The buyer is a consumer electronics brand that sells small flying cameras under its own name and renews its supply contract every year. It needs a folding camera quadcopter for walkers and travellers, who carry it in a jacket pocket or day bag and film themselves and the view. The yearly renewal means steady parts from more than one source, and repairs that its service counters can do with small screwdrivers.

The owner unfolds it by hand, without tools, and nothing may fold up again in flight. It must hold its place hands-off, outdoors and over a floor indoors. The picture stays level while the craft leans. The pilot must be able to tell nose from tail at dusk. The owner changes the battery pack in the field, can't put it in the wrong way up, and charges it from a common USB type C, 5 V source.

The maker is an electronics assembler with plastics, metalworking, finishing and board lines. Its regional suppliers cover castings, forgings, extrusions, composites, rubber, springs, fasteners, optics, motors and cells.

| Need | Target or limit |
|---|---|
| Volume | 100,000 a year |
| Take-off mass | 240 g target; under 250 g for the light class of the drone rules |
| Folded size, everything on | 160 x 130 x 65 mm |
| Flight time | 0.33 h (20 minutes) |
| Supply | 7.4 V nominal, 36 W average in flight |
| Full lift | at least 1.8 times the weight |
| Camera view | 30° up to 90° down; horizon held through 30° of roll either way |
| Landing | 5 N upward on any foot, or 5 N sideways on a front foot |
| Air temperature | 0 to 40 °C |

**Design reasoning**

**What 36 watts and 250 grams allow**

At 250 g each rotor carries about 0.61 N in hover. Twenty minutes at 36 W takes 12 Wh. Two 3.7 V, 1,900 mAh cells hold 14.1 Wh, so the flight uses 85% of them. As pouches they weigh 74 g. Two round 18650 cells would weigh about 92 g, and the mass limit can't spare 18 g.

Rotor size follows from power. I expect 5.1 mN m at 8,150 rpm in hover, which is 4.35 W a shaft and 17.4 W for four. Hover power falls as diameter grows. A 100 mm rotor would ask about 24.5 W at the shafts, 7 W more. At 70% motor efficiency that leaves 1 W of the 36 for the electronics. I take 141 mm. With the rotors 194 mm apart across and 160 mm along, 19 mm is left between the front and rear discs.

**Folding four long arms beside a short body**

The hinges stand 73 mm apart along the hull, and the arms are 79.4 and 80 mm long, so the folded arms must pass each other. Side by side at one height, a motor pod beside an arm needs about 14 mm more on each side. That makes 143 mm, over the 130 allowed. So I stack them: the front arms leave high under the roof's shoulders, and the rear arms low under hollow blocks. Each swings 120°. The front motors sit 31.5 mm above the rear ones, and long front legs bring all four feet to one floor. The owner lays the blades along the arms, folds the rear arms, then the front ones.

A release button at each hinge would add parts and a way to leave an arm unlocked. Instead, a spring presses two keyed acetal face cams together. They are still on their ramps at both stops, so they push the arm home. The spring, 0.9 mm wire with two coils of 4.7 mm mean diameter, gives 31.6 N/mm. Squeezed by 1.3 mm it presses with 41 N. A ramp of 1 mm in 35° turns that into about 67 N mm against the stop, friction aside, where the motor's reaction is 11 at most.

The spring also seats the joint on the 7 mm head of the hinge pin: 41 N x 3.5 mm is 144 N mm. Full thrust asks 1.3 N x 80 mm, less the arm's weight, or about 92. A spring of 0.8 mm wire, squeezed by 1.45 mm, would press with 27 N and hold only 95, next to no margin. The price of the thicker wire is a stiffer fold: about 1.2 N at the motor to pass the crest, friction aside, where the thinner one would ask 0.8. Whether the arms rock at full thrust is still to be tested.

**Rotors and drives**

Each motor drives its rotor directly. At 2,400 rpm/V it gives about 4 mN m per ampere, so the 11 mN m peak takes 2.8 A of its 3 A, and the bridge allows 8 A. At 12,000 rpm thrust rises with speed squared, from 0.6 to 1.3 N.

A 2 mm hardened shaft runs in two flanged 2 x 5 x 2.5 mm ball bearings. The bell is 6061 aluminium, turned and then milled. The blades are glass-filled nylon, gated at the hub so that the fibres run along them. Each swings on a shoulder screw. At full speed a blade of about 1 g, centred 30 mm out, pulls with about 48 N.

**Keeping the picture level**

The craft can turn its own heading, so the camera needs only roll and tilt. A third motor would add 3.3 g before its bracket. Each gimbal motor is rated at 3 mN m. A 6 g camera hung even 5 mm off its axis asks 0.3. The tilt runs from 110° down to 35° up, between a peg and two ribs. The roll is held to 35° each way by its controller, without stops.

The gimbal hangs from a stamped aluminium bracket on four hollow silicone dampers. At an intended 0.2 N/mm each under 18 g it bounces at about 34 Hz, a quarter of the rotors' 136 Hz in hover.

**Hull, pack and heat**

The hull is a main body, a top shell and a belly cover in ABS, mostly 1.0 to 1.6 mm thick. At this volume moulding is plain, and it asks for draft, radii at the roots and openings that the tool can shut off. The nose fascia and its light bar are separate, so the bar can be opal polycarbonate over four lamps.

The pack slides in from the tail between flared rails, and two sprung latches hold it. A rib on its lid passes a notch in the top shell only when the pack is the right way up. Its case is flame-retardant PC-ABS, welded. The charger belongs on the pack's own board. The hull covers its USB socket, so the pack is charged out of the craft. A flat thermistor is taped to the upper cell, at the end that the battery board heats. When it reads 55 °C, the main board makes the craft land.

The main board hangs in silicone grommets under the battery deck and carries the four motor bridges. The video module's fins stand over a grille in the belly. The satellite receiver sits under the plastic roof ahead of the pack, and a flow camera looks down through the belly to hold position indoors.

**Leads through moving joints**

Front leads rise through a trench in the arm's root and cross above the hinge axis, where folding only bends them. Rear leads leave through a window and lie in a trough round the knuckle. The arm plugs go on at the bench, so every later passage is open or wide enough for them. The camera's leads pass through the bore of the 5 x 8 mm tilt bearing and hang in a loop for the roll.

**Building and mending it**

Motors are built first, then complete arms. The arms go into the upright body with their springs, cams and pins. Nose, gimbal, receiver and main board follow, then the top shell and the belly. The blades and the pack come last. A service counter changes a blade with one screw. An arm needs its hinge pin out and the belly cover off to reach its plug, and a front arm needs the top shell off too.

**Check against the brief**

- Volume: the processes suit 100,000 a year; line capacity is still to be proved.
- Mass: missed. I estimate 250 g without leads and 255 to 260 g with them. It must be weighed and lightened before it is sold as under 250 g. The target asks 15 to 20 g out, first from hull and arms; how thin their walls can go has to be worked out against the landing loads and against what the moulds can fill.
- Folded size: met, 141 x 115 x 57 mm over latches, blades and screw heads, while the blades lie along the arms. Left loose they could swing out in a bag, so a soft elastic strap, 15 mm wide and 1 mm thick, comes in the box. It goes round the middle of hull, arms and blades, and comes off for flight. With it on, the size is 141 x 117 x 59 mm at most.
- Flight time and 36 W: the energy is there; the power is to be tested.
- Supply voltage: met, 7.4 V.
- Lift: 5.2 N against 2.55 N is still about 2.0 at 260 g; to be tested.
- View: met on each axis with the other level. Once the craft leans forward by more than 5°, the stop at 35° cuts into the 30° up, and the buyer must say whether that counts. The extremes together, and whether the blades enter the picture at 30° up, are to be tested. On the ground the yoke clears the floor by 7.6 mm when level, but by only 0.3 mm at 30° of roll and not at all at 35°. The gimbal must stay level until take-off.
- Landing: missed for a front foot pulled outward, otherwise to be tested. Sideways, 5 N x 36 mm gives about 3 MPa at the top of a front leg. Upward, 5 N puts about 425 N mm on a front hinge. Both moments beat the spring's 144 N mm, so the joint rocks until its 0.2 mm gap closes or the pin binds in its bore. The 1.5 mm neck of the pin's thread is the weak spot: 425 N mm on it alone would mean about 1,280 MPa, beyond a 10.9 bolt. What the shoulder and the closed gap take over must be worked out, or the neck thickened. Pulled outward, 5 N x 45 mm turns a front arm with 225 N mm, past the cams' crest of about 98, so it needs a stronger detent or a lock.
- Air temperature: missed. The battery board is the worry, at an estimated 88 °C in 40 °C air at full current. The pouch cells 4 mm away commonly end at 60 °C, so the board may warm by 20 K at most, not 48. Heavier copper and protection transistors of lower resistance must bring its resistance down to about two fifths, and that layout is still to be worked out. Whether the thermistor makes the craft land in time, and how far it shortens a flight in hot air, is to be tested. At 0 °C the cells give less than their rated charge, of which a flight takes 85%; the shortfall must be worked out.
- Unfolding and pack change by hand, pack the right way up: met, with about 1.2 N at the motor, a 5 N pinch, and a 1.5 mm rib against 0.2 mm of room.
- USB charging: the case has the mouth; a charger that raises 5 V to the 8.4 V of two full cells in series is still to be laid out and tested.
- Staying unfolded: 67 N mm against the motor's 11; gusts are to be tested.
- Nose from tail at dusk: only the nose has the light bar; how far it shows is to be tested.
- Repair: mostly screws, but the blade screws and hinge pins need 1.3 and 1.5 mm hexagon drivers, the pack is welded and the tilt motor glued in. The buyer must say whether its counters accept that. Second sources are still to be found.
- Holding position: sensors fitted; to be tested.

The centre of mass lies about 3 mm ahead of the rotors' centre, so the front motors work slightly harder.

The model below shows the craft without its strap, and doesn't yet have the cooler battery board, the stronger hinges or the lighter walls. The board and the hinges hold up its release, and the weight any sale in the light class.

design.py (build123d, millimetres) builds the pieces and their assembly, and ends with product, the parts list, where each made piece names the folder of its shop programs. Its other words: bodies: what moves as one, the first standing still; joins: how the copies of a body hold; joints: a tree, each at 0 in the pose drawn; stops: copies that meet at the end of a range; followers: pushed along until they touch; springs: their two ends; cables: drawn only; order: each copy with the way it comes from, and how far; show: about six seconds of the product at work; limbs: a latch, tab or flap that bends as part of its piece; yearly: how many are made in a year; spec: the ratings, loads, sizes and flows of such a product; drives: what moves each axis; balances: it walks, flies, swims or balances. Part 1 of 3:

FILE: design.py
"""Folding camera quadcopter. The nose points to -y, the craft's left is +x, and the origin lies under the middle of the four rotors."""
import math
from collections import namedtuple
from functools import cache

from build123d import *


# ---- Mouldings
WALL, THIN = 1.1, 1.0
DRAFT, LEAN, PIN_DRAFT, SHUT_OFF = 1.0, 0.7, 0.6, 3  # usual faces, the hull's sides, bosses and ribs, and openings where steel shuts on steel
CORNER, UPRIGHT_CORNER, ROOT = 0.5, 0.7, 0.3  # inside radii between wall and floor, between two walls, and at the roots of ribs and bosses
Screw = namedtuple("Screw", "d head_d head_h pilot clear boss well")
BIG = Screw(1.7, 3.2, 1.4, 1.35, 1.9, 3.8, 3.6)  # thread-forming screws of the shells
SMALL = Screw(1.4, 2.7, 1.15, 1.1, 1.6, 3.2, 3.0)  # thread-forming screws of covers and modules
M16 = Screw(1.6, 3.2, 1.3, 1.25, 1.8, 0, 3.5)  # ISO 7045 M1.6, put in with thread lock

# ---- Arms. u runs outward from the rotor's axis, v toward the side that folds against the body, z up from the underside.
Arm = namedtuple("Arm", "x y z heading hand length offset pod knuckle_d knuckle_h seam")
FRONT = Arm(97, -80, 36, -30, 1, 79.4, 2.8, 8.1, 9.4, 7.3, 21)
REAR = Arm(97, 80, 6, 28, -1, 80, 8.2, 6.6, 10.8, 9.2, 15)
CORNERS = [(FRONT, 1), (FRONT, -1), (REAR, 1), (REAR, -1)]
FOLD = 120
ARM_OUT, ARM_IN, ARM_EAVE, ARM_RIDGE, ARM_EDGE = -2, 8.9, 8.3, 10.8, 0.7
ARM_MID = (ARM_OUT + ARM_IN) / 2
ROOT_RAMP, ROOT_SKEW, ROOT_SLOPE, POD_SLOPE = -59.5, -38, 36, 23
POD_D, POD_WELL_D, POD_WELL, SEAT = 18.1, 15.2, 2.3, 1.2
CHANNEL, WIRE_SLOT = (-67.4, -9.6), (-70.4, 1.6, 5.6)  # the slot leads on from the channel into the root
COVER_SCREWS, CUP_H = [(-27, ARM_MID), (-56, ARM_MID)], 2.4
WINDOW_U, WINDOW_Z, GROOVE_D = (-72.5, -68.5), (2.4, 7.0), 8.4
ROOT_VENT = [(-70.5, 7, 0.5), (-68.5, 0.6, 0.5), (-63.5, 7, 0.5)]
ROOT_TRENCH, ROOT_STEP = [(-73.8, 6.8, 0.3), (-73.8, 0.6, 0.3), (-70.1, 0.6, 0.3), (-65.4, 6.8, 0.3)], -73
ARM_LAMP_U, ARM_LAMP, ARM_LAMP_EYE, ARM_LAMP_PADS = -41, (11, 7, 0.8), -1.5, -3.5
LEG_U, LEG_TOP, LEG_TIP, LEG_SHOULDER = 5.8, (8.4, 11, 3.2), (6.2, 9.4, 2.4), 3
POD_ROOM, SPIGOT_PLAY, SPIGOT_WALL, SPIGOT_GAP = POD_D - 2 * WALL - 0.1, 0.2, 1.3, 8.9
FOOT_U, FOOT_TOP, FOOT_TIP = 3.8, (9, 8.4, 2.6), (7, 7, 2)

# ---- Hinges: two keyed face cams, a spring and a shoulder pin each, all greased with silicone grease
CAM_D, CAM_KEYS, CAM_H, CAM_BORE, CAM_LEAD_IN = 5.8, (7.1, 1.6), 1.9, 3.1, 0.25
CAM_PRESS, CAM_SLIDE_PLAY, CAM_FLAT = 0.04, 0.2, 0.5
CAM_LIFT, CAM_REST, CAM_RAMP = 0.6, 0.3, 35  # rise from a stop to the crest, ramp still left at a stop, and degrees a millimetre
LOBE_H, CAM_CREST = CAM_LIFT + CAM_REST, FOLD / 2 - CAM_RAMP * CAM_LIFT
CAM_ROOT, CAM_SEAT = CAM_CREST + 2 * CAM_RAMP * LOBE_H, CAM_H + LOBE_H + CAM_REST
SPRING_D, SPRING_WIRE, SPRING_COILS, SPRING_FREE, SPRING_FITTED = 5.6, 0.9, 2, 6.1, 4.8
CUP_DEPTH, CUP_FLOOR, HINGE_GAP = CAM_H + SPRING_FITTED, 1, 0.2  # the cup is deeper than the free spring, so that the cam's keys enter unloaded
LUG_D, LUG_H = 9.4, 8.6
Pin = namedtuple("Pin", "head_d head_h d length thread pitch thread_l socket socket_l")
HINGE_PIN = Pin(7, 0.8, 2.95, CUP_FLOOR + CUP_DEPTH + CAM_SEAT, 2, 0.4, 2.9, 1.5, 1.3)
INSERT_D, INSERT_L = 3, 3  # heat-set insert M2 x 3

# ---- Motors, size 1503: z up from the underside of the base
BASE_D, BASE_H, STEP_D, TUBE_D, TUBE_H = 14, 2, 7.8, 6.6, 7
STATOR_SEAT, BORE_CHAMFER = TUBE_D - 0.03, 0.15
BOLT_R, LEAD_HOLE, LEAD_AT = 5, 2.1, (-5.2, 0)  # three M1.6 on a 10 mm circle
MOTOR_BOLTS = [(BOLT_R * math.cos(math.radians(a)), BOLT_R * math.sin(math.radians(a))) for a in (0, 120, 240)]
MF52 = (2, 5, 2.5, 6.2, 0.6)  # bore, outside, width, flange and its width
BEARING_SEAT = MF52[1] + 0.02  # with room for retaining compound
LEAD_SLEEVE = (1.8, LEAD_HOLE - 0.04, BASE_H + 0.4)  # bore, outside and length
STATOR_D, STATOR_Z, STATOR_H, TEETH, POLES = 15, 3.7, 3, 9, 12
BELL_D, BELL_TOP, BELL_H, BELL_RIM, BELL_EDGE, BELL_NOSE = 18, 10.4, 2.4, 1.2, 0.5, 2.9
RING_Z, RING_BORE, AIR_GAP = 2.6, 17, 0.15
BELL_SPIGOT = RING_BORE - 0.03
BELL_HUB, BELL_WINDOW, SPOKES, WINDOW_R = 2.4, 7.6, (3.8, 1.4), 0.85
SHAFT_D, SHAFT_END, SHAFT_TIP, SHAFT_PRESS, CLIP_GROOVE = 2, -2, 0.15, 0.02, (1.5, 0.5)
NOSE_END, CLIP_Z = TUBE_H + MF52[4], -MF52[4] - 0.45

# ---- Blades: radius from the rotor's axis, then across and height of the leading and of the trailing edge, and thickness
PIVOT_R, HUB_D, HUB_H, HUB_BORE, BLADE_PLAY = 5.1, 6, 3.2, 2.7, 0.2
BLADE_ROWS = [(6.8, 1.8, 2.0, -1.8, 1.3, 1.9), (10, 2.7, 2.7, -3.4, 1.1, 1.8), (14, 4.0, 3.3, -7.2, 0.6, 1.6), (19, 5.1, 3.6, -10.4, -0.1, 1.35),
              (26, 5.3, 3.7, -10.2, -0.2, 1.2), (36, 5.0, 3.7, -8.5, 0.4, 1.1), (46, 4.3, 3.7, -7.0, 1.4, 1.0), (56, 3.4, 3.7, -5.6, 2.3, 0.95),
              (64, 2.4, 3.7, -4.4, 3.0, 0.9), (68.5, 1.4, 3.7, -3.4, 3.3, 0.8), (70.6, -0.1, 3.6, -2.1, 3.45, 0.5)]
AEROFOIL = [(0.015, 0.35), (0.07, 0.68), (0.18, 0.93), (0.32, 1), (0.55, 0.9)]  # shares of the chord, and of the thickness
TRAILING_EDGE, TAIL = 0.3, (1.1, 0.8)  # the edge runs out over this length from the thinnest wall that fills
CAMBER, PIVOTS = 0.035, [(PIVOT_R, 0), (-PIVOT_R, 0)]
BLADE_SCREW = Pin(4.8, 1.0, 2.5, HUB_H + BLADE_PLAY, 1.6, 0.35, 2.3, 1.3, 1.2)
ROTOR_ANGLE, BLADE_SWING, SPLAY = 45.7, (-124.5, 138.7), 10

# ---- Hull
BELLY_Z, SEAM_Z, DECK_Z, NOSE_Z, NOSE_DECK_Z, SKY = 6.5, 16.5, 24, 34.65, 40.5, 55
LUG_Z, REAR_LUG_Z = FRONT.z - HINGE_GAP, REAR.z + REAR.knuckle_h + HINGE_GAP
HALF, BAY_HALF, NOSE_HALF, SHOULDER = 23.5, 23.65, 32.5, 34
TAIL_Y, TAIL_RAKE, BULKHEAD_Y, BAY_Y, NOSE_Y, DECK_Y = 52.3, 5, -31, -46.5, -63.5, -73
CREASE, EAVE, WING = (16.2, 51), (23.2, 48.5), (40, 46)
CROWN = [(-86, 51.6), (-15, 52.3), (57, 51.4)]
BROW_Y, BROW = -38, [(30, 53.4), (36.5, 50.4), (46, 48.8)]  # radius and height of the fall to the nose
TOP_PLAN = [(0, -82.9, 90), (21.8, -78.3, 3), (22.8, -72.2), (32.6, -67.1, 1.5), (SHOULDER, -58, 12), (SHOULDER, -22.4, 1), (23.3, -13.2, 3), (23.3, 50.2, 2.6), (0, 52, 140)]
NOSE_EDGE, EDGE_BLEND = [(-22, -78.2, 48.85), (0, -80.9, 49.3), (22, -78.2, 48.85)], 0.5  # the bevelled front edge of the roof
FASCIA_PLAN = [(0, -83.2, 90), (22, -78.6, 3), (23, -73.3), (33.6, -67.9, 1.2), (33.6, -55)]
FASCIA_INSIDE = [(0, -82, 90), (21, -77.6, 2), (21.7, -71.7), (33.6, -65.7), (33.6, -55)]
FASCIA_Z, EYE_Z, EYE_X, EYE_D, EYE_DEPTH = 35, 40.3, 28, 8.2, 0.7
BAR, BAR_Z = (25.6, 2.7), 42.7
BLOCK_PLAN = [(23, 19.5), (38.3, 19.5, 1.5), (37.3, 34.6, 2), (23, 48.2)]
BLOCK_TOP, BLOCK_Z, BLOCK_SEAM = [(23, 20), (37.8, 20, 1.2), (36.8, 34.3, 2), (23, 45)], 26.4, 0.2
BLOCK_CEILING = DECK_Z + WALL
LEDGE = [(23, -41), (32, -46), (32, -63), (35, -58, 4), (34.8, -32.6, 4.8), (23, -32.6)]
LUG_WEBS = [[(22.4, -32.6), (22.4, -35), (28, -36.4), (29.6, -33.9), (26, -32.6)], [(22.4, -40.8), (28.4, -41.2), (28.4, -39.4), (22.4, -39)]]
STOP_Z, FOLDED_STOP_Z, BUTTRESS_X, BUTTRESS_Y = 12.2, 10.5, 20.9, (39.6, 44.1)
BLOCK_ROOM = [(23.85, 20.95, 0.6), (36.75, 20.95, 0.6), (35.9, 33.7, 0.6), (31, 35.2), (27.8, 36.6), (25.6, 39.5, 0.6), (23.85, 39.5, 0.6)]
STOP_CORES = [(23.4, 41.9), (23, 45.2)]
TAIL_TIE, TAIL_WALL = [(BUTTRESS_X, 43.5), (24.2, 43.5), (24.2, 46), (23, 47.4), (23, 51), (BUTTRESS_X, 51), (20.2, 47.4)], 2
VENTS, VENT, VENT_Z, VENT_RECESS = [28.5, 36.6], (7.2, 1.3), 45.2, (17, 2.3, 0.2)
FRONT_PORT, FRONT_PORT_Z, REAR_PORT = (-39.2, -33.6), 43, (23, 29)  # wire ways: notches in the rims of the side walls
WIRE_WINDOW = [(10.4, -30.6, 0.8), (16.4, -30.6, 0.8), (16.4, -26, 0.8), (21.6, -26, 0.8), (21.6, -21.2, 0.8), (10.4, -21.2, 0.8)]  # passes an arm's plug
RAIL, RAIL_H = [(17.4, -17.6), (18.6, -17.6), (18.6, 43.8), (21.6, 50.4), (21.6, 51.3), (20.7, 51.3), (17.4, 44)], 2.4  # guides the battery
SIDE_LIP = (20.8, 22)
RIB_RELIEF = [(-15, 46), (-7, 49.8), (32, 49.8), (38, 46)]  # the ribs over the battery bear at its ends, with a ramp between
TOWER_Y = (-17.6, 20)
TOWERS, TOWER_Z = [(s * 20.3, y) for s in (1, -1) for y in TOWER_Y], 43.5
NOSE_SCREWS = [(26, -56), (-26, -56)]
BELLY_SCREWS, BELLY_BOSS_Z = [(s * 19, y) for s in (1, -1) for y in (-28.6, 47.4)], 14.6
FASCIA_SCREWS = [(16.3, 43.7), (-16.3, 43.7)]

# ---- Electronics
BOARD_Z, BOARD_T, BOARD_HOLE, GROMMET_LIP = 19.4, 1.0, 3.2, 0.8
BOARD_SLEEVE, SLEEVE_FLANGE = (1.8, 2.4), (5, 0.3)
BOARD_NOTCH = [(20.5, TOWER_Y[1] - 1.9), (18.4, TOWER_Y[1] - 1.9, 1.5), (18.4, TOWER_Y[1] + 1.9, 1.5), (20.5, TOWER_Y[1] + 1.9)]  # lets a driver up to the top shell's screws
BOARD_PLAN = [(8.5, -30.6, 1), (8.5, -16, 1), (20.5, -16, 1.5), *BOARD_NOTCH, (20.5, 42, 1.5)]
BOARD_SCREWS = [(s * x, y) for s in (1, -1) for x, y in ((3.8, -12.5), (16.6, 25))]
ARM_PLUGS = [(13.4, -16), (-13.4, -16), (11, 42), (-11, 42)]
LINK_PLUGS = {"gimbal": (17, 4), "nose": (-17, 4), "flow": (-17, 14), "video": (17, 14)}
HEADER_Y, HEADER, HEADER_EARS, HEADER_PLAY, BLADE_PITCH, BLADE_Z = -28, (13, 4.6, 12.6), (16, 2), 0.1, 3, 30
CONTACTS = {net: BLADE_PITCH * (k - 1.5) for k, net in enumerate(("VBAT", "NTC", "TAP", "GND"))}  # x of each pole in the craft, for both halves of the connector
LAMP_BOARD, LAMP_LEDS, LAMP_Z = (39, 7, 0.8), (-9, -3, 3, 9), 43.5
GPS_AT, GPS_Z, GPS_SCREWS, GPS_WINDOW = (0, -54), 44, [(12.8, -54), (-12.8, -54)], (17, 22, 4)
FLOW_AT, FLOW_Z, FLOW_SCREWS = (0, -2), 11.2, [(7, -2), (-7, -2)]
VIDEO_AT, VIDEO_Z, VIDEO_SCREWS = (0, 17), 13.2, [(13, 25), (-13, 25)]
HEAT_SINK, FIN, VENT_PITCH = (21.6, 25, 0.5), (0.6, 3.2), 3
BUTTON_AT, BUTTON_D, BUTTON_SUNK, BUTTON_GUIDE, BUTTON_GAP, SWITCH_TRAVEL, SWITCH_H = (0, 35), 7, 1, 3.8, 0.4, 0.2, 2.5

# ---- Battery
CELL, CELL_Y, WELD_STEP = (32, 64, 9), -14.6, 0.6
PACK_HALF, PACK_Y, PACK_Z, PACK_SEAM, PACK_TOP = 17.4, -25.3, DECK_Z + WALL + 0.05, 35.5, 46.6
PACK_BOARD, PACK_BOARD_Y, PACK_BOARD_Z = (31.6, 19, 1.0), -18.4, (PACK_Z + PACK_TOP) / 2
TAB_X, TAB_Z, CHARGE_LAMP = 6, (34, 39.9), (-6.6, 36.8)
THERMISTOR, THERMISTOR_AT = (2, 3, 0.6), (10, CELL_Y + 1.9, PACK_Z + THIN + 2 * CELL[2])  # on the upper cell, ahead of the foam
LATCH_X, LATCH_T, LATCH_ROOT, LATCH_H, BARB, CATCH_Y, BARB_Y = 18.8, 1.8, 35, 7.5, 1, 49, 48.65  # a pinch of 4 to 5 N frees it
CATCH_X = LATCH_X + LATCH_T + 0.1
GRIP_X, GRIP_Y, GRIP_RIB, GRIP_RIBS = (17.6, 18.9), (53.2, 59.8), 0.4, (55.4, 57.3, 59.2)
KEY_RIB, KEY_WAY = (1.2, 1.5, 20), 10  # a rib on the lid passes a notch in the top shell, so that the pack won't enter upside down

# ---- Gimbal: its pieces are drawn about the point where the two axes cross
GIMBAL = Vector(0, -68.6, 16.6)
CAMERA, CAMERA_FACE, BARREL_D, BARREL_HALF = (21.4, 17.6, 4.4), 10, 17.9, 11.3
FACE, LENS_D = (18.4, 14.6, 3.1), 8.6
CAMERA_SCREWS, SENSOR_Y = [(5.6, 4), (-5.6, -4)], 2
CAP_D, CHEEK_X, CHEEK_W, CHEEK_HALF, CHEEK_L = 18, 11.6, 6.1, 7.2, 19.6
BRIDGE_Y, BRIDGE_SCREW, CABLE_WAY, CABLE_SLOT = 13.2, (13.7, -2), (13.7, 3.4), 2.4
BRIDGE_EDGE = 0.3  # clears the radii inside the cheeks
TILT_RANGE, TILT_PEG, TILT_PEG_OUT = (-110, 35), (1.6, 5.7, 7.3), 2  # the peg's width and its radii
PANCAKE_D, PANCAKE_H, PANCAKE_HUB, PANCAKE_FLAT, PANCAKE_BOLT = 14, 5.1, (5, 3), 1.9, 4.5
HUB_PINCH = 0.08  # the camera's screws draw its halves shut on the tilt motor's hub
MR85, PIVOT_BORE, PIVOT_SLIT = (5, 8, 2.5), 2.9, 1.3  # the bore of the bearing passes the plugs of the camera
SHEET, BRACKET_Z, CHIN_Y, CHIN_Z, CHIN_HALF, POST_HALF, POST_Z = 1.21, 35, -75.6, 31.7, 9, 7.5, 10
POST_Y = GIMBAL.Y + CHEEK_L - WALL + PANCAKE_H
DAMPERS, DAMPER_HOLE, DAMPER_MOUTH = [(s * 13.5, y) for s in (1, -1) for y in (-66, -40)], 3.2, 6.8
DAMPER_D, DAMPER_WALL = 9, 0.55
GIMBAL_BOARD, GIMBAL_BOARD_Z, SPACER = (28, 23, 0.8), 21, 2
GIMBAL_PLUGS = {"tilt": (14, 26.6), "roll": (-14, 26.6), "camera": (-14, 15), "main": (14, 15.5)}  # x and z of the mouths


# ---- Sketches and features that the pieces share
def slope(degrees):
    return math.tan(math.radians(degrees))


def both(half):
    """A whole outline from its left half, which runs from front to back."""
    return [*half, *((-p[0], *p[1:]) for p in reversed(half) if p[0])]


def oblong(x0, x1, y0, y1, radius=0):
    return [(x0, y0, radius), (x1, y0, radius), (x1, y1, radius), (x0, y1, radius)]


def centred(length, width, radius=0, x=0, y=0):
    return oblong(x - length / 2, x + length / 2, y - width / 2, y + width / 2, radius)


def flipped(points):
    return [(-p[0], *p[1:]) for p in reversed(points)]


def hexagon(across, x=0, y=0, angle=0):
    r = across / math.sqrt(3)
    return [(x + r * math.cos(math.radians(angle + 60 * k)), y + r * math.sin(math.radians(angle + 60 * k))) for k in range(6)]


def outline(points, inset=0.0):
    """A sketch through the corners (x, y) or (x, y, radius), moved inward by inset."""
    if sum(a[0] * b[1] - a[1] * b[0] for a, b in zip(points, [*points[1:], points[0]])) < 0:
        points = points[::-1]
    corners = []
    for k, p in enumerate(points):
        here = Vector(*p[:2])
        come, go = (here - Vector(*points[k - 1][:2])).normalized(), (Vector(*points[(k + 1) % len(points)][:2]) - here).normalized()
        left = Vector(-come.Y - go.Y, come.X + go.X) / (1 + come.dot(go))
        turn = math.atan2(come.cross(go).Z, come.dot(go))
        radius = max(p[2] - math.copysign(1, turn) * inset, 0.2) if len(p) > 2 and p[2] else 0
        here, reach = here + left * inset, radius * abs(math.tan(turn / 2))
        middle = here + left.normalized() * math.copysign(radius / math.cos(turn / 2) - radius, turn)
        corners.append((here - come * reach, middle, here + go * reach) if radius else (here,))
    edges = []
    for corner, following in zip(corners, [*corners[1:], corners[0]]):
        edges += [Edge.make_three_point_arc(*corner)] if len(corner) > 1 else []
        edges.append(Edge.make_line(corner[-1], following[0]))
    return Face(Wire(edges))


def pad(points, z0, z1, inset=0.0, draft=DRAFT, mode=Mode.ADD, on=Plane.XY):
    """Extrudes an outline from z0 to z1, narrowing by the draft on the way."""
    if not draft:
        return extrude(on.offset(z0) * outline(points, inset), abs(z1 - z0), dir=on.z_dir * (z1 - z0), mode=mode)
    return loft([on.offset(z0) * outline(points, inset), on.offset(z1) * outline(points, inset + abs(z1 - z0) * slope(draft))], ruled=True, mode=mode)


def pocket(points, z0, z1, inset=0.0, draft=DRAFT, on=Plane.XY):
    """Cuts an outline from its floor at z0 to z1, widening by the draft on the way."""
    return pad(points, z0, z1, inset, -draft, Mode.SUBTRACT, on)


def bosses(spots, d, z0, z1, draft=PIN_DRAFT, mode=Mode.ADD, on=Plane.XY):
    """Round posts from z0 to z1, d across at z1 and wider by the draft at z0."""
    height = abs(z1 - z0)
    with Locations(*(on.location * Location((x, y, z0), (180 * (z1 < z0), 0, 0)) for x, y in spots)):
        if draft:
            Cone(d / 2 + height * slope(draft), d / 2, height, align=UPRIGHT, mode=mode)
        else:
            Cylinder(d / 2, height, align=UPRIGHT, mode=mode)


def rooted(spots, d, z0, z1, draft=PIN_DRAFT, on=Plane.XY):
    """Bosses with a radius at the root, on a flat wall at z0."""
    height = abs(z1 - z0)
    foot = d / 2 + height * slope(draft)
    toe = foot + ROOT + 0.05
    post = turned([(0, -ROOT), (toe, -ROOT), (toe, 0), (foot, 0, ROOT), (d / 2, height), (0, height)], Mode.PRIVATE)
    with Locations(*(on.location * Location((x, y, z0), (180 * (z1 < z0), 0, 0)) for x, y in spots)):
        add(post)


def rib_foot(x0, x1, z):
    """The section of the two radii at the root of a rib that stands between x0 and x1 on a flat wall at z."""
    toe, lean = ROOT + 0.05, 2 * ROOT * slope(PIN_DRAFT)
    return [(x0 - toe, z - ROOT), (x1 + toe, z - ROOT), (x1 + toe, z), (x1, z, ROOT), (x1 - lean, z + 2 * ROOT), (x0 + lean, z + 2 * ROOT), (x0, z, ROOT), (x0 - toe, z)]


def level_edges(part, z, on=Plane.XY):
    """The edges that lie wholly at one height."""
    return part.edges().filter_by(lambda edge: all(abs(on.to_local_coords(edge @ t).Z - z) < 0.01 for t in (0, 0.5, 1)))


def room(points, z0, z1, inset=0.0, draft=DRAFT):
    """The room of a pocket from its floor at z0 to z1, with a radius round the floor."""
    with BuildPart() as part:
        pad(points, z0, z1, inset, -draft)
        fillet(level_edges(part, z0), CORNER)
    return part.part


def holes(spots, d, z0, z1, draft=0, on=Plane.XY):
    """Round holes from the mouth at z0 to the floor at z1."""
    bosses(spots, d, z0, z1, draft, Mode.SUBTRACT, on)


def turned(profile, mode=Mode.ADD):
    """Revolves a profile of (radius, z) about the z axis."""
    return revolve(Plane.XZ * outline(profile), Axis.Z, mode=mode)


def tube(bore, outside, z0, z1):
    return turned(oblong(bore / 2, outside / 2, z0, z1))


UPRIGHT = (Align.CENTER, Align.CENTER, Align.MIN)
CENTRE = [(0, 0)]
ALONG_X = Plane.YZ  # sketches in (y, z), heights in x
AHEAD = Plane.XZ  # sketches in (x, z), heights in -y


def arm_place(arm, side):
    return Location((side * arm.x, arm.y, arm.z), 90 - side * (90 - arm.heading))


def on_arm(arm, u, v, z=0.0, side=1, fold=0.0):
    """Where a point of an arm lies in the product, with the arm open or folded by so many degrees."""
    point = (Vector(u + arm.length, v - arm.offset, z).rotate(Axis.Z, fold)) + Vector(-arm.length, arm.offset)
    return tuple((arm_place(arm, side) * Pos(point.X, point.Y * arm.hand * side, z)).position)


def hinge_at(arm, side=1):
    return on_arm(arm, -arm.length, arm.offset, side=side)[:2]


def hinge_place(arm, side):
    """On the rim of the spring's cup, with z down into it: the cup is the body's lug under a front arm, and a rear arm's knuckle under its lug."""
    return arm_place(arm, side) * Location((-arm.length, arm.offset * arm.hand * side, -HINGE_GAP if arm is FRONT else arm.knuckle_h), (180, 0, 0))


def cam_places(arm, side):
    """Of the seated and of the sliding cam. The arm's cam has its keys along the arm; the two stand crest on crest half way through the fold."""
    seated = hinge_place(arm, side) * Rot(0, 0, side * FOLD / 2 * (arm is REAR))
    return seated, seated * Rot(0, 0, -side * FOLD / 2)


def cam_way(play, z0, z1, draft, on):
    """Cuts a bore with two keyways, from its floor at z0 to z1."""
    holes(CENTRE, CAM_D + play, z1, z0, draft, on)
    pocket(centred(CAM_KEYS[0] + 0.2, CAM_KEYS[1] + play), z0, z1, draft=draft, on=on)


def spring_cup(on):
    """The keyways guide the sliding cam over the spring; the pin's head lies sunk under the floor."""
    holes(CENTRE, SPRING_D + 0.25, 0, CUP_DEPTH, 0.5, on)
    cam_way(CAM_SLIDE_PLAY, CAM_H + CAM_LIFT + 0.2, -HINGE_GAP / 2, 0.5, on)
    holes(CENTRE, CAM_BORE, 0, CUP_DEPTH + CUP_FLOOR, on=on)
    holes(CENTRE, HINGE_PIN.head_d + 0.3, CUP_DEPTH + CUP_FLOOR + 2, CUP_DEPTH + CUP_FLOOR, on=on)


def cam_seat(on):
    """The upper cam is pushed in over the threaded insert, and in service the spring keeps it seated; the lobes turn in a wider room."""
    cam_way(-CAM_PRESS, -CAM_SEAT, 0, 0, on)
    cam_way(CAM_SLIDE_PLAY, CAM_H - CAM_SEAT, 0, PIN_DRAFT, on)
    holes(CENTRE, INSERT_D, 0, -CAM_SEAT - INSERT_L, on=on)
    holes(CENTRE, INSERT_D - 0.6, 0, -CAM_SEAT - INSERT_L - 0.5, on=on)


def motor_place(arm, side):
    return arm_place(arm, side) * Pos(0, 0, arm.pod - POD_WELL)


def spin(arm, side):
    """1 for a rotor that turns anticlockwise seen from above: front right and rear left."""
    return -arm.hand * side


def rotor_place(arm, side):
    return Location(motor_place(arm, side).position, -spin(arm, side) * ROTOR_ANGLE)


def pivot_places(arm, side):
    return [rotor_place(arm, side) * Rot(0, 0, turn) * Pos(PIVOT_R, 0, BELL_TOP) for turn in (0, 180)]


# ---- Hull
@cache
def roof(drop=0.0):
    """All that lies under the roof, lowered by drop: a crowned panel, two hollow slopes, and the brow that falls to the nose."""
    with BuildPart() as part:
        for y, crown in CROWN:
            with BuildSketch(AHEAD.offset(-y)):
                with BuildLine():
                    left, right = ([(s * x, z - drop) for x, z in (WING, EAVE, CREASE)] for s in (-1, 1))
                    ThreePointArc(*left)
                    ThreePointArc(left[-1], (0, crown - drop), right[-1])
                    ThreePointArc(*right[::-1])
                    Polyline(right[0], (WING[0], 0), (-WING[0], 0), left[0])
                make_face()
        loft()
        (r0, z0), (r1, z1), (r2, z2) = BROW
        brow = [(r0, z0 - drop), (r1, z1 - drop, 6), (2 * r2 - r1, 2 * z2 - z1 - drop), (2 * r2 - r1, SKY + 5), (r0, SKY + 5)]
        revolve(Pos(0, BROW_Y) * (Plane.XZ * outline(brow)), Axis((0, BROW_Y, 0), (0, 0, -1)), 180, mode=Mode.SUBTRACT)
    return part.part


def tail_plane(inset=0.0):
    return Plane((0, TAIL_Y - inset, DECK_Z), z_dir=(0, 1, slope(TAIL_RAKE)))


def hull_plan(front=BULKHEAD_Y - WALL):
    return both([(HALF, front), (HALF, TAIL_Y, 2.5)])


def nose_plan(front=NOSE_Y, back=BULKHEAD_Y):
    """The wide nose; its slanted rear walls are the stops of the open front arms."""
    x0, y0, _ = on_arm(FRONT, 0, ARM_OUT - 0.02)
    stop = [(x, y0 + (x - x0) * slope(FRONT.heading)) for x in (NOSE_HALF, BAY_HALF)]
    return both([(NOSE_HALF, front), *stop, (BAY_HALF, back)])


def rear_stops():
    """Plans, at the ceiling of the rear block, of the lugs that stop the left rear arm open and folded."""
    lean = (BLOCK_CEILING - REAR.z) * slope(DRAFT) - 0.02
    heel = [on_arm(REAR, -REAR.length + lean, v)[:2] for v in (2.2, -0.9)]
    flank = [on_arm(REAR, -REAR.length + u, ARM_IN - lean, fold=FOLD)[:2] for u in (15.4, 13.2)]
    x = HALF + 0.05
    return [[(x, heel[0][1]), *heel, (x, heel[1][1])], [(x, flank[0][1]), *flank, (x, flank[1][1])]]


def walled(x, y, d, wall_x):
    """The plan of a round tower that is tied into the side wall."""
    s = math.copysign(1, x)
    return [(x - s * d / 2, y - d / 2, d / 2 - 0.3), (s * wall_x, y - d / 2), (s * wall_x, y + d / 2), (x - s * d / 2, y + d / 2, d / 2 - 0.3)]


EAR_Y = HEADER_Y - (HEADER[1] - HEADER_EARS[1]) / 2
BLADE_WINDOW = oblong(-5.4, 5.4, HEADER_Y, HEADER_Y + 7.2, 0.6)  # lets the header's blades up through the deck
DECK_WINDOWS = [WIRE_WINDOW, flipped(WIRE_WINDOW), BLADE_WINDOW, centred(30, 24, 4, 0, 2.5), centred(26, 26, 4, 0, 31.5)]


TUNNEL_HALF = HALF - 1.56


def battery_tunnel():
    """The room over the deck, round the four towers; it is open at the tail between the two catches."""
    deck_top, catch = DECK_Z + WALL, CATCH_Y - 0.1
    with BuildPart() as part:
        pad(both([(TUNNEL_HALF, BULKHEAD_Y, UPRIGHT_CORNER), (TUNNEL_HALF, catch, CORNER + 0.1), (CATCH_X, catch, ROOT), (CATCH_X, TAIL_Y + 3)]), deck_top, SKY + 1, draft=-0.5)
        for x, y in TOWERS:
            pad(walled(x, y, 5.7, HALF - 0.8), deck_top, TOWER_Z, draft=0.5, mode=Mode.SUBTRACT)
        fillet(part.edges().filter_by(lambda edge: abs(edge.center().X) > TUNNEL_HALF and abs(edge.center().Z - (deck_top + TOWER_Z) / 2) < 0.1), UPRIGHT_CORNER)
        fillet(level_edges(part, deck_top).filter_by_position(Axis.Y, BULKHEAD_Y - 1, TAIL_Y + 2), CORNER)
    return part.part


def gimbal_bay():
    """The room under the nose deck, open to the front."""
    with BuildPart() as part:
        pad(both([(TUNNEL_HALF, BAY_Y - 3), (TUNNEL_HALF, BULKHEAD_Y - 1.5, UPRIGHT_CORNER)]), NOSE_DECK_Z, SEAM_Z - 1, draft=-0.55)
        pad(both([(NOSE_HALF - 1.2, DECK_Y), (NOSE_HALF - 1.2, -45.6, UPRIGHT_CORNER), (24, -41.4, UPRIGHT_CORNER), (24, BAY_Y - 0.2)]), NOSE_DECK_Z, NOSE_Z - 1, draft=-DRAFT)
        fillet(level_edges(part, NOSE_DECK_Z).filter_by_position(Axis.Y, DECK_Y + 1, 0), CORNER)
    return part.part


def block_room(side):
    """The room inside a rear block, round the boss of its hinge."""
    with BuildPart() as part:
        pad(BLOCK_ROOM if side > 0 else flipped(BLOCK_ROOM), BLOCK_CEILING, SEAM_Z - 1, draft=-0.55)
        bosses([hinge_at(REAR, side)], LUG_D, BLOCK_CEILING, REAR_LUG_Z, DRAFT, Mode.SUBTRACT)
        fillet(level_edges(part, BLOCK_CEILING), CORNER)
    return part.part


@cache
def make_main_body():
    deck_top, nose_deck_top = DECK_Z + WALL, NOSE_DECK_Z + WALL
    with BuildPart() as part:
        pad(hull_plan(), DECK_Z, SKY, draft=LEAN)
        split(bisect_by=tail_plane(), keep=Keep.BOTTOM)
        pad(hull_plan(), DECK_Z, SEAM_Z, draft=LEAN)
        pad(nose_plan(), LUG_Z, SKY, draft=LEAN)
        pad(nose_plan(), LUG_Z, NOSE_Z, draft=0)
        pad(oblong(-BAY_HALF, BAY_HALF, BAY_Y, BULKHEAD_Y), LUG_Z, SEAM_Z, draft=LEAN)
        # Battery tunnel, electronics bay, gimbal bay and receiver bay
        add(battery_tunnel(), mode=Mode.SUBTRACT)
        add(room(both([(HALF - 1.35, BULKHEAD_Y - 4), (HALF - 1.35, TAIL_Y - TAIL_WALL, 1.3)]), DECK_Z, SEAM_Z - 1, draft=0.55), mode=Mode.SUBTRACT)
        add(gimbal_bay(), mode=Mode.SUBTRACT)
        add(room(nose_plan(DECK_Y, BULKHEAD_Y + 3), nose_deck_top, SKY + 1, inset=1.4, draft=0.55), mode=Mode.SUBTRACT)
        add(roof(WALL + 0.03), mode=Mode.INTERSECT)
        # The nose deck reaches into the fascia, and ends in two lugs for its screws
        pad(both([(20.5, DECK_Y, 1), (21.5, -69), (30.5, NOSE_Y - 1), (30.5, NOSE_Y + 1)]), NOSE_DECK_Z, nose_deck_top, draft=0)
        for x, z in FASCIA_SCREWS:
            pad(oblong(x - 2.6, x + 2.6, DECK_Y, DECK_Y + 1.2), nose_deck_top, z + 2.4, draft=0.55)
            pad([(x - BIG.clear / 2, z - 1, 0.9), (x + BIG.clear / 2, z - 1, 0.9), (x + BIG.clear / 2 + 0.05, z + 3), (x - BIG.clear / 2 - 0.05, z + 3)], -DECK_Y + 1, -DECK_Y - 2, draft=0, mode=Mode.SUBTRACT, on=AHEAD)
        for side in (1, -1):
            own = (lambda points: points) if side > 0 else flipped
            front, rear = hinge_at(FRONT, side), hinge_at(REAR, side)
            # Front lug: a ledge with a boss under it, and webs to the side wall and to the bulkhead
            pad(own(LEDGE), LUG_Z, NOSE_Z, draft=0)
            rooted([front], LUG_D, NOSE_Z, LUG_Z - LUG_H)
            for web in LUG_WEBS:
                pad(own(web), NOSE_Z, LUG_Z - LUG_H + 0.3, draft=PIN_DRAFT)
            # Rear block, hollow from below, with its boss, the two stops, and the buttress behind the open one
            pad(own(BLOCK_PLAN), DECK_Z, SEAM_Z)
            loft([Pos(0, 0, DECK_Z) * outline(own(BLOCK_PLAN), BLOCK_SEAM), Pos(0, 0, BLOCK_Z) * outline(own(BLOCK_TOP))], ruled=True)
            add(block_room(side), mode=Mode.SUBTRACT)
            with BuildPart():
                bosses([rear], LUG_D - 0.1, SEAM_Z, REAR_LUG_Z, draft=DRAFT)
                pad(own(BLOCK_PLAN), DECK_Z, REAR_LUG_Z, mode=Mode.INTERSECT)
            holes([rear], INSERT_D - 0.9, SEAM_Z, BLOCK_CEILING, draft=DRAFT)
            for stop, z in zip(rear_stops(), (STOP_Z, FOLDED_STOP_Z)):
                pad(own(stop), BLOCK_CEILING, z)
            pad(own(oblong(BUTTRESS_X, HALF + 1.8, *BUTTRESS_Y)), DECK_Z, STOP_Z, draft=PIN_DRAFT)
            pad(own(TAIL_TIE), DECK_Z, SEAM_Z, draft=PIN_DRAFT)
            holes([(side * x, y) for x, y in STOP_CORES], 1.7, STOP_Z, DECK_Z - 0.5, draft=PIN_DRAFT)
            spring_cup(Plane(cam_places(FRONT, side)[1]))
            cam_seat(Plane(cam_places(REAR, side)[0]))
            pocket(own(oblong(HALF - 3, HALF + 1.5, *FRONT_PORT)), FRONT_PORT_Z, SKY, draft=SHUT_OFF)
            # A rail that flares toward the mouth leads the battery past the towers
            pad(own(RAIL), deck_top, deck_top + RAIL_H, draft=PIN_DRAFT)
            pad(own(rib_foot(RAIL[0][0], RAIL[1][0], deck_top)), -RAIL[1][1], -RAIL[2][1], draft=0, on=AHEAD)
        # Seat of the battery's header, whose ears take the push and pull of the pack; it is also the pack's forward stop
        pad(oblong(-HEADER_EARS[0] / 2 - 1.3, HEADER_EARS[0] / 2 + 1.3, BULKHEAD_Y - 0.5, PACK_Y), deck_top, PACK_SEAM - 2, draft=0.55)
        pocket(centred(*HEADER_EARS, 0, 0, EAR_Y), DECK_Z - 0.1, PACK_SEAM, inset=-HEADER_PLAY, draft=0.5)
        pocket(oblong(-HEADER[0] / 2, HEADER[0] / 2, EAR_Y, PACK_Y + 0.3), DECK_Z - 0.1, PACK_SEAM, inset=-2 * HEADER_PLAY, draft=0.5)
        holes(TOWERS, BIG.well - 0.1, DECK_Z - CORNER - 0.1, TOWER_Z - WALL, draft=0.5)
        holes(TOWERS, BIG.clear, TOWER_Z, DECK_Z)
        rooted(BELLY_SCREWS, BIG.boss, DECK_Z, BELLY_BOSS_Z)
        holes(BELLY_SCREWS, BIG.pilot - 0.05, BELLY_BOSS_Z, BELLY_BOSS_Z + 5, draft=PIN_DRAFT)
        rooted(BOARD_SCREWS, BIG.boss, DECK_Z, BOARD_Z + BOARD_T + GROMMET_LIP, draft=0)
        holes(BOARD_SCREWS, BIG.pilot, BOARD_Z, deck_top)
        rooted(GPS_SCREWS, SMALL.boss, nose_deck_top, GPS_Z, draft=0)
        holes(GPS_SCREWS, SMALL.pilot, GPS_Z, NOSE_DECK_Z)
        holes(NOSE_SCREWS, BIG.clear, NOSE_DECK_Z, nose_deck_top)
        holes(DAMPERS, DAMPER_MOUTH, NOSE_DECK_Z, nose_deck_top)
        pad(centred(*GPS_WINDOW, *GPS_AT), NOSE_DECK_Z, nose_deck_top, draft=0, mode=Mode.SUBTRACT)
        for window in DECK_WINDOWS:
            pad(window, DECK_Z, deck_top + CORNER, draft=0, mode=Mode.SUBTRACT)
        for side in (1, -1):
            side_vents(side, Mode.SUBTRACT)
    return part.part


def side_vents(side, mode):
    """Two slots in a shallow recess."""
    for y in VENTS:
        pad(centred(*VENT, 0.5, y, VENT_Z), side * (HALF - 2), side * (HALF + 4), draft=0, mode=mode, on=ALONG_X)
    wall = HALF - (VENT_Z - DECK_Z) * slope(LEAN)
    pad(centred(*VENT_RECESS[:2], 0.9, sum(VENTS) / 2, VENT_Z), side * (wall - VENT_RECESS[2]), side * (HALF + 4), draft=-3, mode=mode, on=ALONG_X)


ROOF_RIB = (10, 11.2, PACK_Y + 3, CATCH_Y + 0.5)


def roof_rib_foot(own):
    """The two radii at the root of a rib under the crowned panel; they run out into the panel and into the rib."""
    x0, x1, y0, y1 = ROOF_RIB
    with BuildPart() as part:
        sections = []
        for y, crown in CROWN:
            steps = [(x0 - 0.9, 0.1, 0), (x0, -0.05, CORNER), (x0 + 0.2, -1, 0), (x1 - 0.2, -1, 0), (x1, -0.05, CORNER), (x1 + 0.9, 0.1, 0), (x1, 0.4, 0), (x0, 0.4, 0)]
            sections.append(AHEAD.offset(-y) * outline(own([(x, crown - WALL - (crown - CREASE[1]) * (x / CREASE[0]) ** 2 + rise, radius) for x, rise, radius in steps])))
        loft(sections)
        pad(oblong(-HALF, HALF, y0 + 0.2, y1), SKY, PACK_TOP, draft=PIN_DRAFT, mode=Mode.INTERSECT)
    return part.part


@cache
def make_top_shell():
    with BuildPart() as part:
        pad(both(TOP_PLAN), NOSE_DECK_Z, SKY, draft=0)
        add(roof(), mode=Mode.INTERSECT)
        add(roof(WALL), mode=Mode.SUBTRACT)
        bevel = [(-EDGE_BLEND, -1.7 * EDGE_BLEND), (3 * EDGE_BLEND, 1.3 * EDGE_BLEND), (-EDGE_BLEND, 1.3 * EDGE_BLEND)]
        loft([ALONG_X.offset(x) * Pos(y, z) * outline(bevel) for x, y, z in NOSE_EDGE], mode=Mode.SUBTRACT)
        with BuildPart():
            bosses(TOWERS, BIG.boss - 0.3, SKY, TOWER_Z)
            bosses(NOSE_SCREWS, BIG.boss, SKY, NOSE_DECK_Z + WALL)
            for own in (lambda points: points, flipped):
                # Lips that locate it between the side walls, and ribs that hold the battery down
                for y0, y1 in ((-9.5, 15.5), (40.8, 46.5)):
                    pad(own(oblong(*SIDE_LIP, y0, y1)), SKY, 46, draft=PIN_DRAFT)
                pad(own(oblong(*ROOF_RIB)), SKY, PACK_TOP + 0.15, draft=PIN_DRAFT)
                add(roof_rib_foot(own))
            pad(RIB_RELIEF, -12, 12, draft=0, mode=Mode.SUBTRACT, on=ALONG_X)
            pad(oblong(-CATCH_X + 0.1, CATCH_X - 0.1, CATCH_Y, CATCH_Y + 1.2), SKY, PACK_TOP + 0.15, draft=PIN_DRAFT)
            pocket(centred(KEY_WAY, 4, 0, 0, CATCH_Y), PACK_TOP + KEY_RIB[1] + 0.4, PACK_TOP - 1)
            add(roof(WALL / 2), mode=Mode.INTERSECT)
        # The side lips get a radius on the inner side; the side walls come up to the outer one
        fillet(part.edges(Select.NEW).filter_by(lambda edge: edge.length > 2 * WALL and all(abs(abs((edge @ t).X) - SIDE_LIP[0]) < 0.2 for t in (0, 0.5))), ROOT)
        holes(TOWERS, BIG.pilot, TOWER_Z, TOWER_Z + 4.5)
        holes(NOSE_SCREWS, BIG.pilot, NOSE_DECK_Z, NOSE_DECK_Z + WALL + 4.7)
    return part.part


def belly_plan(front=BAY_Y + 0.25):
    half = HALF - (DECK_Z - SEAM_Z) * slope(LEAN)
    return both([(half, front), (half, TAIL_Y - HALF + half, 2.4)])


def belly_ports(mode):
    """Notches for the rear arms' wires and for the buttresses of their stops."""
    for span, floor in ((REAR_PORT, REAR.z + WINDOW_Z[0]), ((BUTTRESS_Y[0] - 0.15, BUTTRESS_Y[1] + 0.15), STOP_Z - 0.3)):
        for port in (oblong(20, HALF + 1, *span), oblong(-HALF - 1, -20, *span)):
            pad(port, floor, SEAM_Z + 1, draft=-SHUT_OFF, mode=mode)


def belly_vents():
    """Inlets ahead, outlets aft, and a grille whose slots open the gaps between the video module's fins."""
    grille = [centred(1.8, HEAT_SINK[1] / 2 - 0.7, 0.8, VENT_PITCH * k, VIDEO_AT[1] + s * HEAT_SINK[1] / 4) for k in range(-3, 4) for s in (1, -1)]
    return [*grille, *(centred(1.8, 7, 0.8, VENT_PITCH * k, y) for k in range(-4, 5) for y in (-24, -14, 44.5))]


@cache
def make_belly_cover():
    floor = BELLY_Z + WALL
    with BuildPart() as part:
        pad(belly_plan(), SEAM_Z, BELLY_Z, draft=3)
        fillet(part.edges().group_by(Axis.Z)[0].sort_by(Axis.Y)[1:], 1.6)
        with BuildPart(mode=Mode.SUBTRACT) as inside:
            pad(belly_plan(BAY_Y - 4), SEAM_Z, floor, inset=WALL, draft=3)
            fillet(inside.edges().group_by(Axis.Z)[0].sort_by(Axis.Y)[1:], CORNER)
        for x, y in BELLY_SCREWS:
            pad(walled(x, y, 5.8, HALF - 1.1) if y < 0 else walled(x, y + 0.45, 6.7, HALF - 1.15), floor, BELLY_BOSS_Z, draft=PIN_DRAFT)
        holes(BELLY_SCREWS, BIG.well, BELLY_Z, BELLY_BOSS_Z - WALL, draft=PIN_DRAFT)
        holes(BELLY_SCREWS, BIG.clear, BELLY_Z, BELLY_BOSS_Z)
        # Tongues that locate it in the main body
        for own in (lambda points: points, flipped):
            for y in (-40, 2):
                pad(own(oblong(20.75, 22.15, y - 3, y + 3)), floor, SEAM_Z + 1.5, draft=0.5)
                pad(own(oblong(21.6, 22.55, y - 2.8, y + 2.8)), floor, SEAM_Z, draft=0.5)
        belly_ports(Mode.SUBTRACT)
        for spots, z in ((FLOW_SCREWS, FLOW_Z), (VIDEO_SCREWS, VIDEO_Z)):
            bosses(spots, SMALL.boss, floor, z)
            holes(spots, SMALL.pilot, z, floor - 0.1)
        holes([FLOW_AT], 6.4, BELLY_Z, floor)
        # The button's guide
        bosses([BUTTON_AT], BUTTON_D + 2.3, floor, BELLY_Z + BUTTON_GUIDE, draft=PIN_DRAFT)
        holes([BUTTON_AT], BUTTON_D + 0.25, BELLY_Z, BELLY_Z + BUTTON_GUIDE)
        extrude([Pos(0, 0, BELLY_Z) * outline(vent) for vent in belly_vents()], WALL, mode=Mode.SUBTRACT)
    return part.part


def eye_plane(side):
    """On the face of a corner pod, with z outward."""
    (x0, y0), (x1, y1, _) = FASCIA_PLAN[2:4]
    return Plane((side * EYE_X, y0 + (EYE_X - x0) * (y1 - y0) / (x1 - x0), EYE_Z), x_dir=(x1 - x0, side * (y1 - y0), 0), z_dir=(side * (y1 - y0), x0 - x1, 0))


def fascia_face(inside=False, narrower=0.0):
    """The fascia seen from ahead: the middle reaches the roof, the pods end under its slopes."""
    hip, neck = Vector(28, 45.95), Vector(22.6, 47.4)
    neck += (neck - hip) * narrower / (hip.X - neck.X)
    foot, eave, top = (1.8, 1.8, neck.X) if inside else (1.6, 1.2, 21.9)
    return both([(33.5, FASCIA_Z, foot), (33.5, 45.05, eave), (hip.X, hip.Y), (neck.X, neck.Y), (top, SKY)])


FASCIA_BACK = -NOSE_Y + 0.05


def fascia_room():
    """The room behind the fascia, with the opening that the gimbal bay makes in its floor; the sides of its open top lean more than the rest."""
    with BuildPart() as part:
        loft([AHEAD.offset(FASCIA_BACK - 1 + depth) * outline(fascia_face(True, depth * (slope(SHUT_OFF) - slope(DRAFT))), THIN + depth * slope(DRAFT)) for depth in (0, 21)], ruled=True)
        pad(both(FASCIA_INSIDE), FASCIA_Z - 1, SKY + 1, draft=0, mode=Mode.INTERSECT)
        ahead = part.edges().filter_by(lambda edge: edge.bounding_box().max.Y < NOSE_Y - 2)
        fillet(ahead.filter_by(lambda edge: edge.bounding_box().max.Z < (EAVE[1] - 1.5 if abs(edge.center().X) > FASCIA_PLAN[2][0] else EYE_Z)), CORNER)
        pad(both([(19, CHIN_Y - 1, 2), (21, NOSE_Y + 1)]), FASCIA_Z - 1, FASCIA_Z + 2, draft=0)
    return part.part


@cache
def make_nose_fascia():
    with BuildPart() as part:
        pad(fascia_face(), FASCIA_BACK, FASCIA_BACK + 20, on=AHEAD)
        pad(both(FASCIA_PLAN), FASCIA_Z - 1, SKY + 1, draft=0, mode=Mode.INTERSECT)
        rim = part.edges().filter_by(Axis.Z, reverse=True).filter_by(lambda edge: edge.bounding_box().max.Y < NOSE_Y - 3 and edge.bounding_box().max.Z < EYE_Z)
        fillet(rim, EDGE_BLEND)
        add(fascia_room(), mode=Mode.SUBTRACT)
        add(roof(WALL + 0.03), mode=Mode.INTERSECT)
        bosses(FASCIA_SCREWS, BIG.boss - 0.2, 79, -DECK_Y + LAMP_BOARD[2], on=AHEAD)
        holes(FASCIA_SCREWS, BIG.pilot - 0.05, -DECK_Y, 78.4, draft=PIN_DRAFT, on=AHEAD)
        pad(centred(*BAR, BAR[1] / 2 - 0.05, 0, BAR_Z), 78, 84, draft=0, mode=Mode.SUBTRACT, on=AHEAD)
        for side in (1, -1):
            bosses(CENTRE, EYE_D + 0.2, 0.1, -EYE_DEPTH, draft=35, mode=Mode.SUBTRACT, on=eye_plane(side))
    return part.part


def make_round_insert():
    with BuildPart() as part:
        with BuildSketch(Plane.XZ):
            with BuildLine():
                Polyline((0, 1.2), (0, 0), (EYE_D / 2, 0), (EYE_D / 2, 0.9))
                TangentArc((0, 1.2), (EYE_D / 2, 0.9), tangent=(1, 0))
            make_face()
        revolve(axis=Axis.Z)
    return part.part


def behind_fascia(gap):
    return both([(0, FASCIA_INSIDE[0][1] + gap, 90), (21, FASCIA_INSIDE[1][1] + gap), (21, -55)])


@cache
def make_light_bar():
    """A diffuser that fills the slot; the lamp board presses its two legs, and so its flange, against the fascia."""
    with BuildPart() as part:
        pad(centred(*BAR, BAR[1] / 2 - 0.05, 0, BAR_Z), 77, 84, inset=0.06, draft=0, on=AHEAD)
        pad(both(FASCIA_PLAN), FASCIA_Z, SKY, draft=0, mode=Mode.INTERSECT)
        with BuildPart():
            pad(centred(BAR[0] + 2, BAR[1] + 2, 1.5, 0, BAR_Z), 77, 84, draft=0, on=AHEAD)
            pad(behind_fascia(0.03), FASCIA_Z, SKY, draft=0, mode=Mode.INTERSECT)
        pad(behind_fascia(WALL), FASCIA_Z, SKY, draft=0, mode=Mode.SUBTRACT)
        bosses([(12, BAR_Z), (-12, BAR_Z)], 1.8, 79, -DECK_Y + LAMP_BOARD[2], on=AHEAD)
    return part.part

def make_power_button():
    """Sunk under the belly's face. It hangs by its flange a gap below the switch, so that no sum of tolerances holds the switch down."""
    stem, rim, floor, top = BOARD_Z - SWITCH_H - BUTTON_GAP - BELLY_Z, BUTTON_D / 2, BUTTON_SUNK + WALL, BUTTON_GUIDE + THIN
    with BuildPart() as part:
        turned([(0, BUTTON_SUNK), (rim, BUTTON_SUNK, 0.4), (rim, BUTTON_GUIDE), (rim + 1, BUTTON_GUIDE), (rim + 1, top), (rim - 1.05, top), (rim - 1.1, floor), (1.15, floor), (1, stem), (0, stem)])
    return part.part


# ---- Arms
def arm_beam(arm, inset, u0, u1):
    """The beam from u0 to u1, or the room inside it; its top slopes outward, and ramps down to the root and to the pod."""
    lean, low = slope(DRAFT), -2 * inset
    section = [(ARM_OUT + lean * low, low), (ARM_IN - lean * low, low), (ARM_IN - lean * ARM_RIDGE, ARM_RIDGE, ARM_EDGE), (ARM_OUT + lean * ARM_EAVE, ARM_EAVE, ARM_EDGE)]
    with BuildPart() as part:
        pad(section, u0, u1, inset, draft=0, on=ALONG_X)
        root = Plane(Pos(ROOT_RAMP, ARM_IN) * Rot(0, 0, ROOT_SKEW) * Plane.XZ.location)
        pad([(-40, ARM_EAVE), (0, ARM_EAVE), (6 / slope(ROOT_SLOPE), ARM_EAVE + 6), (-40, ARM_EAVE + 6)], -30, 30, -inset, draft=0, mode=Mode.SUBTRACT, on=root)
        pad([(CHANNEL[1], arm.pod), (5, arm.pod), (5, arm.pod + 6), (CHANNEL[1] - 6 / slope(POD_SLOPE), arm.pod + 6)], -15, 15, -inset, draft=0, mode=Mode.SUBTRACT, on=AHEAD)
    return part.part


def arm_window():
    """The wire way out of a rear root, between two flanges; it runs on round the knuckle as a trough. A slide forms it."""
    root = -REAR.length
    with BuildPart() as part:
        pad(oblong(root - REAR.knuckle_d, WINDOW_U[1], *WINDOW_Z), -ARM_IN + 1.5, -ARM_IN - 8, inset=-0.1, draft=-DRAFT, on=AHEAD)
        holes([(root, REAR.offset)], GROOVE_D, 0, REAR.knuckle_h)
        pad(oblong(root - GROOVE_D / 2, root + GROOVE_D / 2, 0, REAR.offset), 0, REAR.knuckle_h, draft=0, mode=Mode.SUBTRACT)
        pad(oblong(*WINDOW_U, *WINDOW_Z, 0.5), 0, -ARM_IN - 8, inset=0.1, draft=-DRAFT, on=AHEAD)
    return part.part


def knuckle_plane(arm):
    """Where hinge_place lies in the arm."""
    return Plane((-arm.length, arm.offset, -HINGE_GAP if arm is FRONT else arm.knuckle_h), x_dir=(1, 0, 0), z_dir=(0, 0, -1))


def root_trench(mode):
    """The wires of a front arm rise through it, and cross the hinge over its axis, where folding only bends them."""
    pad(ROOT_TRENCH, WINDOW_Z[0], ARM_RIDGE + 1, draft=-SHUT_OFF, mode=mode)


def root_vent(mode):
    pad(ROOT_VENT, WINDOW_Z[1] - 0.7, ARM_RIDGE + 1, draft=0, mode=mode)


POD_PORT = oblong(CHANNEL[1] - 1, -6, -0.6, 3.4)
HEEL_POCKET = oblong(-78.6, WINDOW_U[0] - 1.2, 0, 3.4, 0.8)
ROOT_PORT = oblong(WIRE_SLOT[0], CHANNEL[0] + 1, *WIRE_SLOT[1:], 0.6)


@cache
def arm_part(arm):
    root, seat = -arm.length, arm.pod - POD_WELL
    with BuildPart() as part:
        add(arm_beam(arm, 0, root - 1, 0))
        end = [(root + 12.5, ARM_IN + 1.1), (root, ARM_IN - 1.7), (root, ARM_OUT - 1)] if arm is FRONT else [(root, ARM_IN + 1), (root, ARM_OUT + 1), (root + 5, ARM_OUT - 1)]
        pad([(2, ARM_OUT - 1), (2, ARM_IN + 1.1), *end], 0, ARM_RIDGE + 1, mode=Mode.INTERSECT)
        with BuildPart(mode=Mode.SUBTRACT):
            pad(oblong(-arm.seam - 0.2, -arm.seam + 0.2, -12, 12), 0, 12, draft=0)
            add(arm_beam(arm, 0.15, -arm.seam - 1, -arm.seam + 1), mode=Mode.SUBTRACT)
        bosses(CENTRE, POD_D - 2 * arm.pod * slope(DRAFT), 0, arm.pod, draft=DRAFT)
        if arm is FRONT:  # the leg's outline runs on up the pod as a shoulder; the root steps down under the wires
            pad(centred(*LEG_TOP, LEG_U), 0, LEG_SHOULDER - 0.8)
            pad(centred(*LEG_TOP, LEG_U), LEG_SHOULDER - 0.8, LEG_SHOULDER, inset=(LEG_SHOULDER - 0.8) * slope(DRAFT), draft=60)
            pocket(oblong(root - 6, ROOT_STEP, -12, 12), arm.knuckle_h, ARM_RIDGE, draft=30)
        bosses([(root, arm.offset)], arm.knuckle_d - 2 * arm.knuckle_h * slope(DRAFT), 0, arm.knuckle_h, draft=DRAFT)
        # Wire channel with the bosses of its cover
        with BuildPart(mode=Mode.SUBTRACT):
            add(arm_beam(arm, WALL, CHANNEL[0] - 1, CHANNEL[1] + 1))
            pad(oblong(*CHANNEL, -12, 12), -0.5, 12, mode=Mode.INTERSECT)
            bosses(COVER_SCREWS, SMALL.boss, 12, CUP_H, mode=Mode.SUBTRACT)
        holes(COVER_SCREWS, SMALL.pilot, CUP_H, CUP_H + 4.8)
        # Pod: a well for the motor over a room for its screws and leads
        holes(CENTRE, POD_WELL_D, arm.pod, seat)
        holes(CENTRE, POD_ROOM, 0, seat - SEAT, draft=DRAFT)
        pocket(POD_PORT, seat - SEAT - 0.1, -1)
        holes(CENTRE, TUBE_D, 0, seat)
        holes(MOTOR_BOLTS, M16.clear, 0, seat)
        holes([(-BOLT_R - 0.4, 0)], LEAD_HOLE + 0.1, 0, seat)
        # Root: a port from below leads the wires on from the channel
        pocket(ROOT_PORT, WINDOW_Z[1] - 0.5, -1)
        if arm is FRONT:
            cam_seat(knuckle_plane(arm))
            root_trench(Mode.SUBTRACT)
        else:
            spring_cup(knuckle_plane(arm))
            pocket(HEEL_POCKET, ARM_EAVE - 1.3, -1)
            add(arm_window(), mode=Mode.SUBTRACT)
            root_vent(Mode.SUBTRACT)
    return part.part


def mirrored(shape):
    with BuildPart() as part:
        add(shape)
        mirror(about=Plane.XZ, mode=Mode.REPLACE)
    return part.part


def make_front_left_arm():
    return arm_part(FRONT)


def make_front_right_arm():
    return mirrored(arm_part(FRONT))


def make_rear_left_arm():
    return mirrored(arm_part(REAR))


def make_rear_right_arm():
    return arm_part(REAR)


COVER_CUPS = [(u, 0) for u, _ in COVER_SCREWS]


@cache
def make_arm_cover():
    half = (ARM_IN - ARM_OUT) / 2 - WALL - 0.08
    with BuildPart() as part:
        pad(oblong(CHANNEL[0] + 0.12, CHANNEL[1] - 0.12, -half, half, 0.4), 0, THIN, draft=0)
        bosses(COVER_CUPS, SMALL.well + 2, THIN, CUP_H, draft=0)
        holes(COVER_CUPS, SMALL.well, 0, CUP_H - THIN)
        holes(COVER_CUPS, SMALL.clear, 0, CUP_H)
        pad(centred(4.4, 4.6, 0.6, ARM_LAMP_U + ARM_LAMP_EYE), 0, THIN, draft=0, mode=Mode.SUBTRACT)
    return part.part


def strut(arm, u, top, tip, inset=0.0):
    """A leg from the pod's cap down to the floor, or the room inside it."""
    with BuildPart() as part:
        sections = [Pos(0, 0, z) * outline(centred(*size, u), inset) for z, size in ((0 if inset else -WALL, top), (-arm.z + inset, tip))]
        loft(sections, ruled=True)
    return part.part


def pod_cap(arm, u, top, tip):
    """The cap that shuts a pod, with the leg under it. Two of the motor's screws hold it; two arcs of a spigot centre it in the pod and tie the leg to their bosses."""
    cup = arm.pod - POD_WELL - SEAT
    with BuildPart() as part:
        add(strut(arm, u, top, tip))
        fillet(part.edges().group_by(Axis.Z)[0], 0.8)
        pad(centred(*top, u), -WALL, 0, draft=0)
        bosses(CENTRE, POD_D, -WALL, 0, draft=0)
        with BuildPart():
            bosses(CENTRE, POD_ROOM - SPIGOT_PLAY, 0, cup - 0.3, draft=DRAFT)
            holes(CENTRE, POD_ROOM - SPIGOT_PLAY - 2 * SPIGOT_WALL, cup, 0, draft=PIN_DRAFT)
            pocket(centred(POD_D + 2, SPIGOT_GAP), -0.1, cup)
        bosses(MOTOR_BOLTS[1:], M16.well + 2 * THIN, 0, cup)
        add(strut(arm, u, top, tip, WALL), mode=Mode.SUBTRACT)
        holes(MOTOR_BOLTS[1:], M16.well, -WALL, cup - WALL, draft=PIN_DRAFT)
        holes(MOTOR_BOLTS[1:], M16.clear, 0, cup)
    return part.part


def make_front_leg():
    return pod_cap(FRONT, LEG_U, LEG_TOP, LEG_TIP)


def make_rear_foot():
    return pod_cap(REAR, FOOT_U, FOOT_TOP, FOOT_TIP)
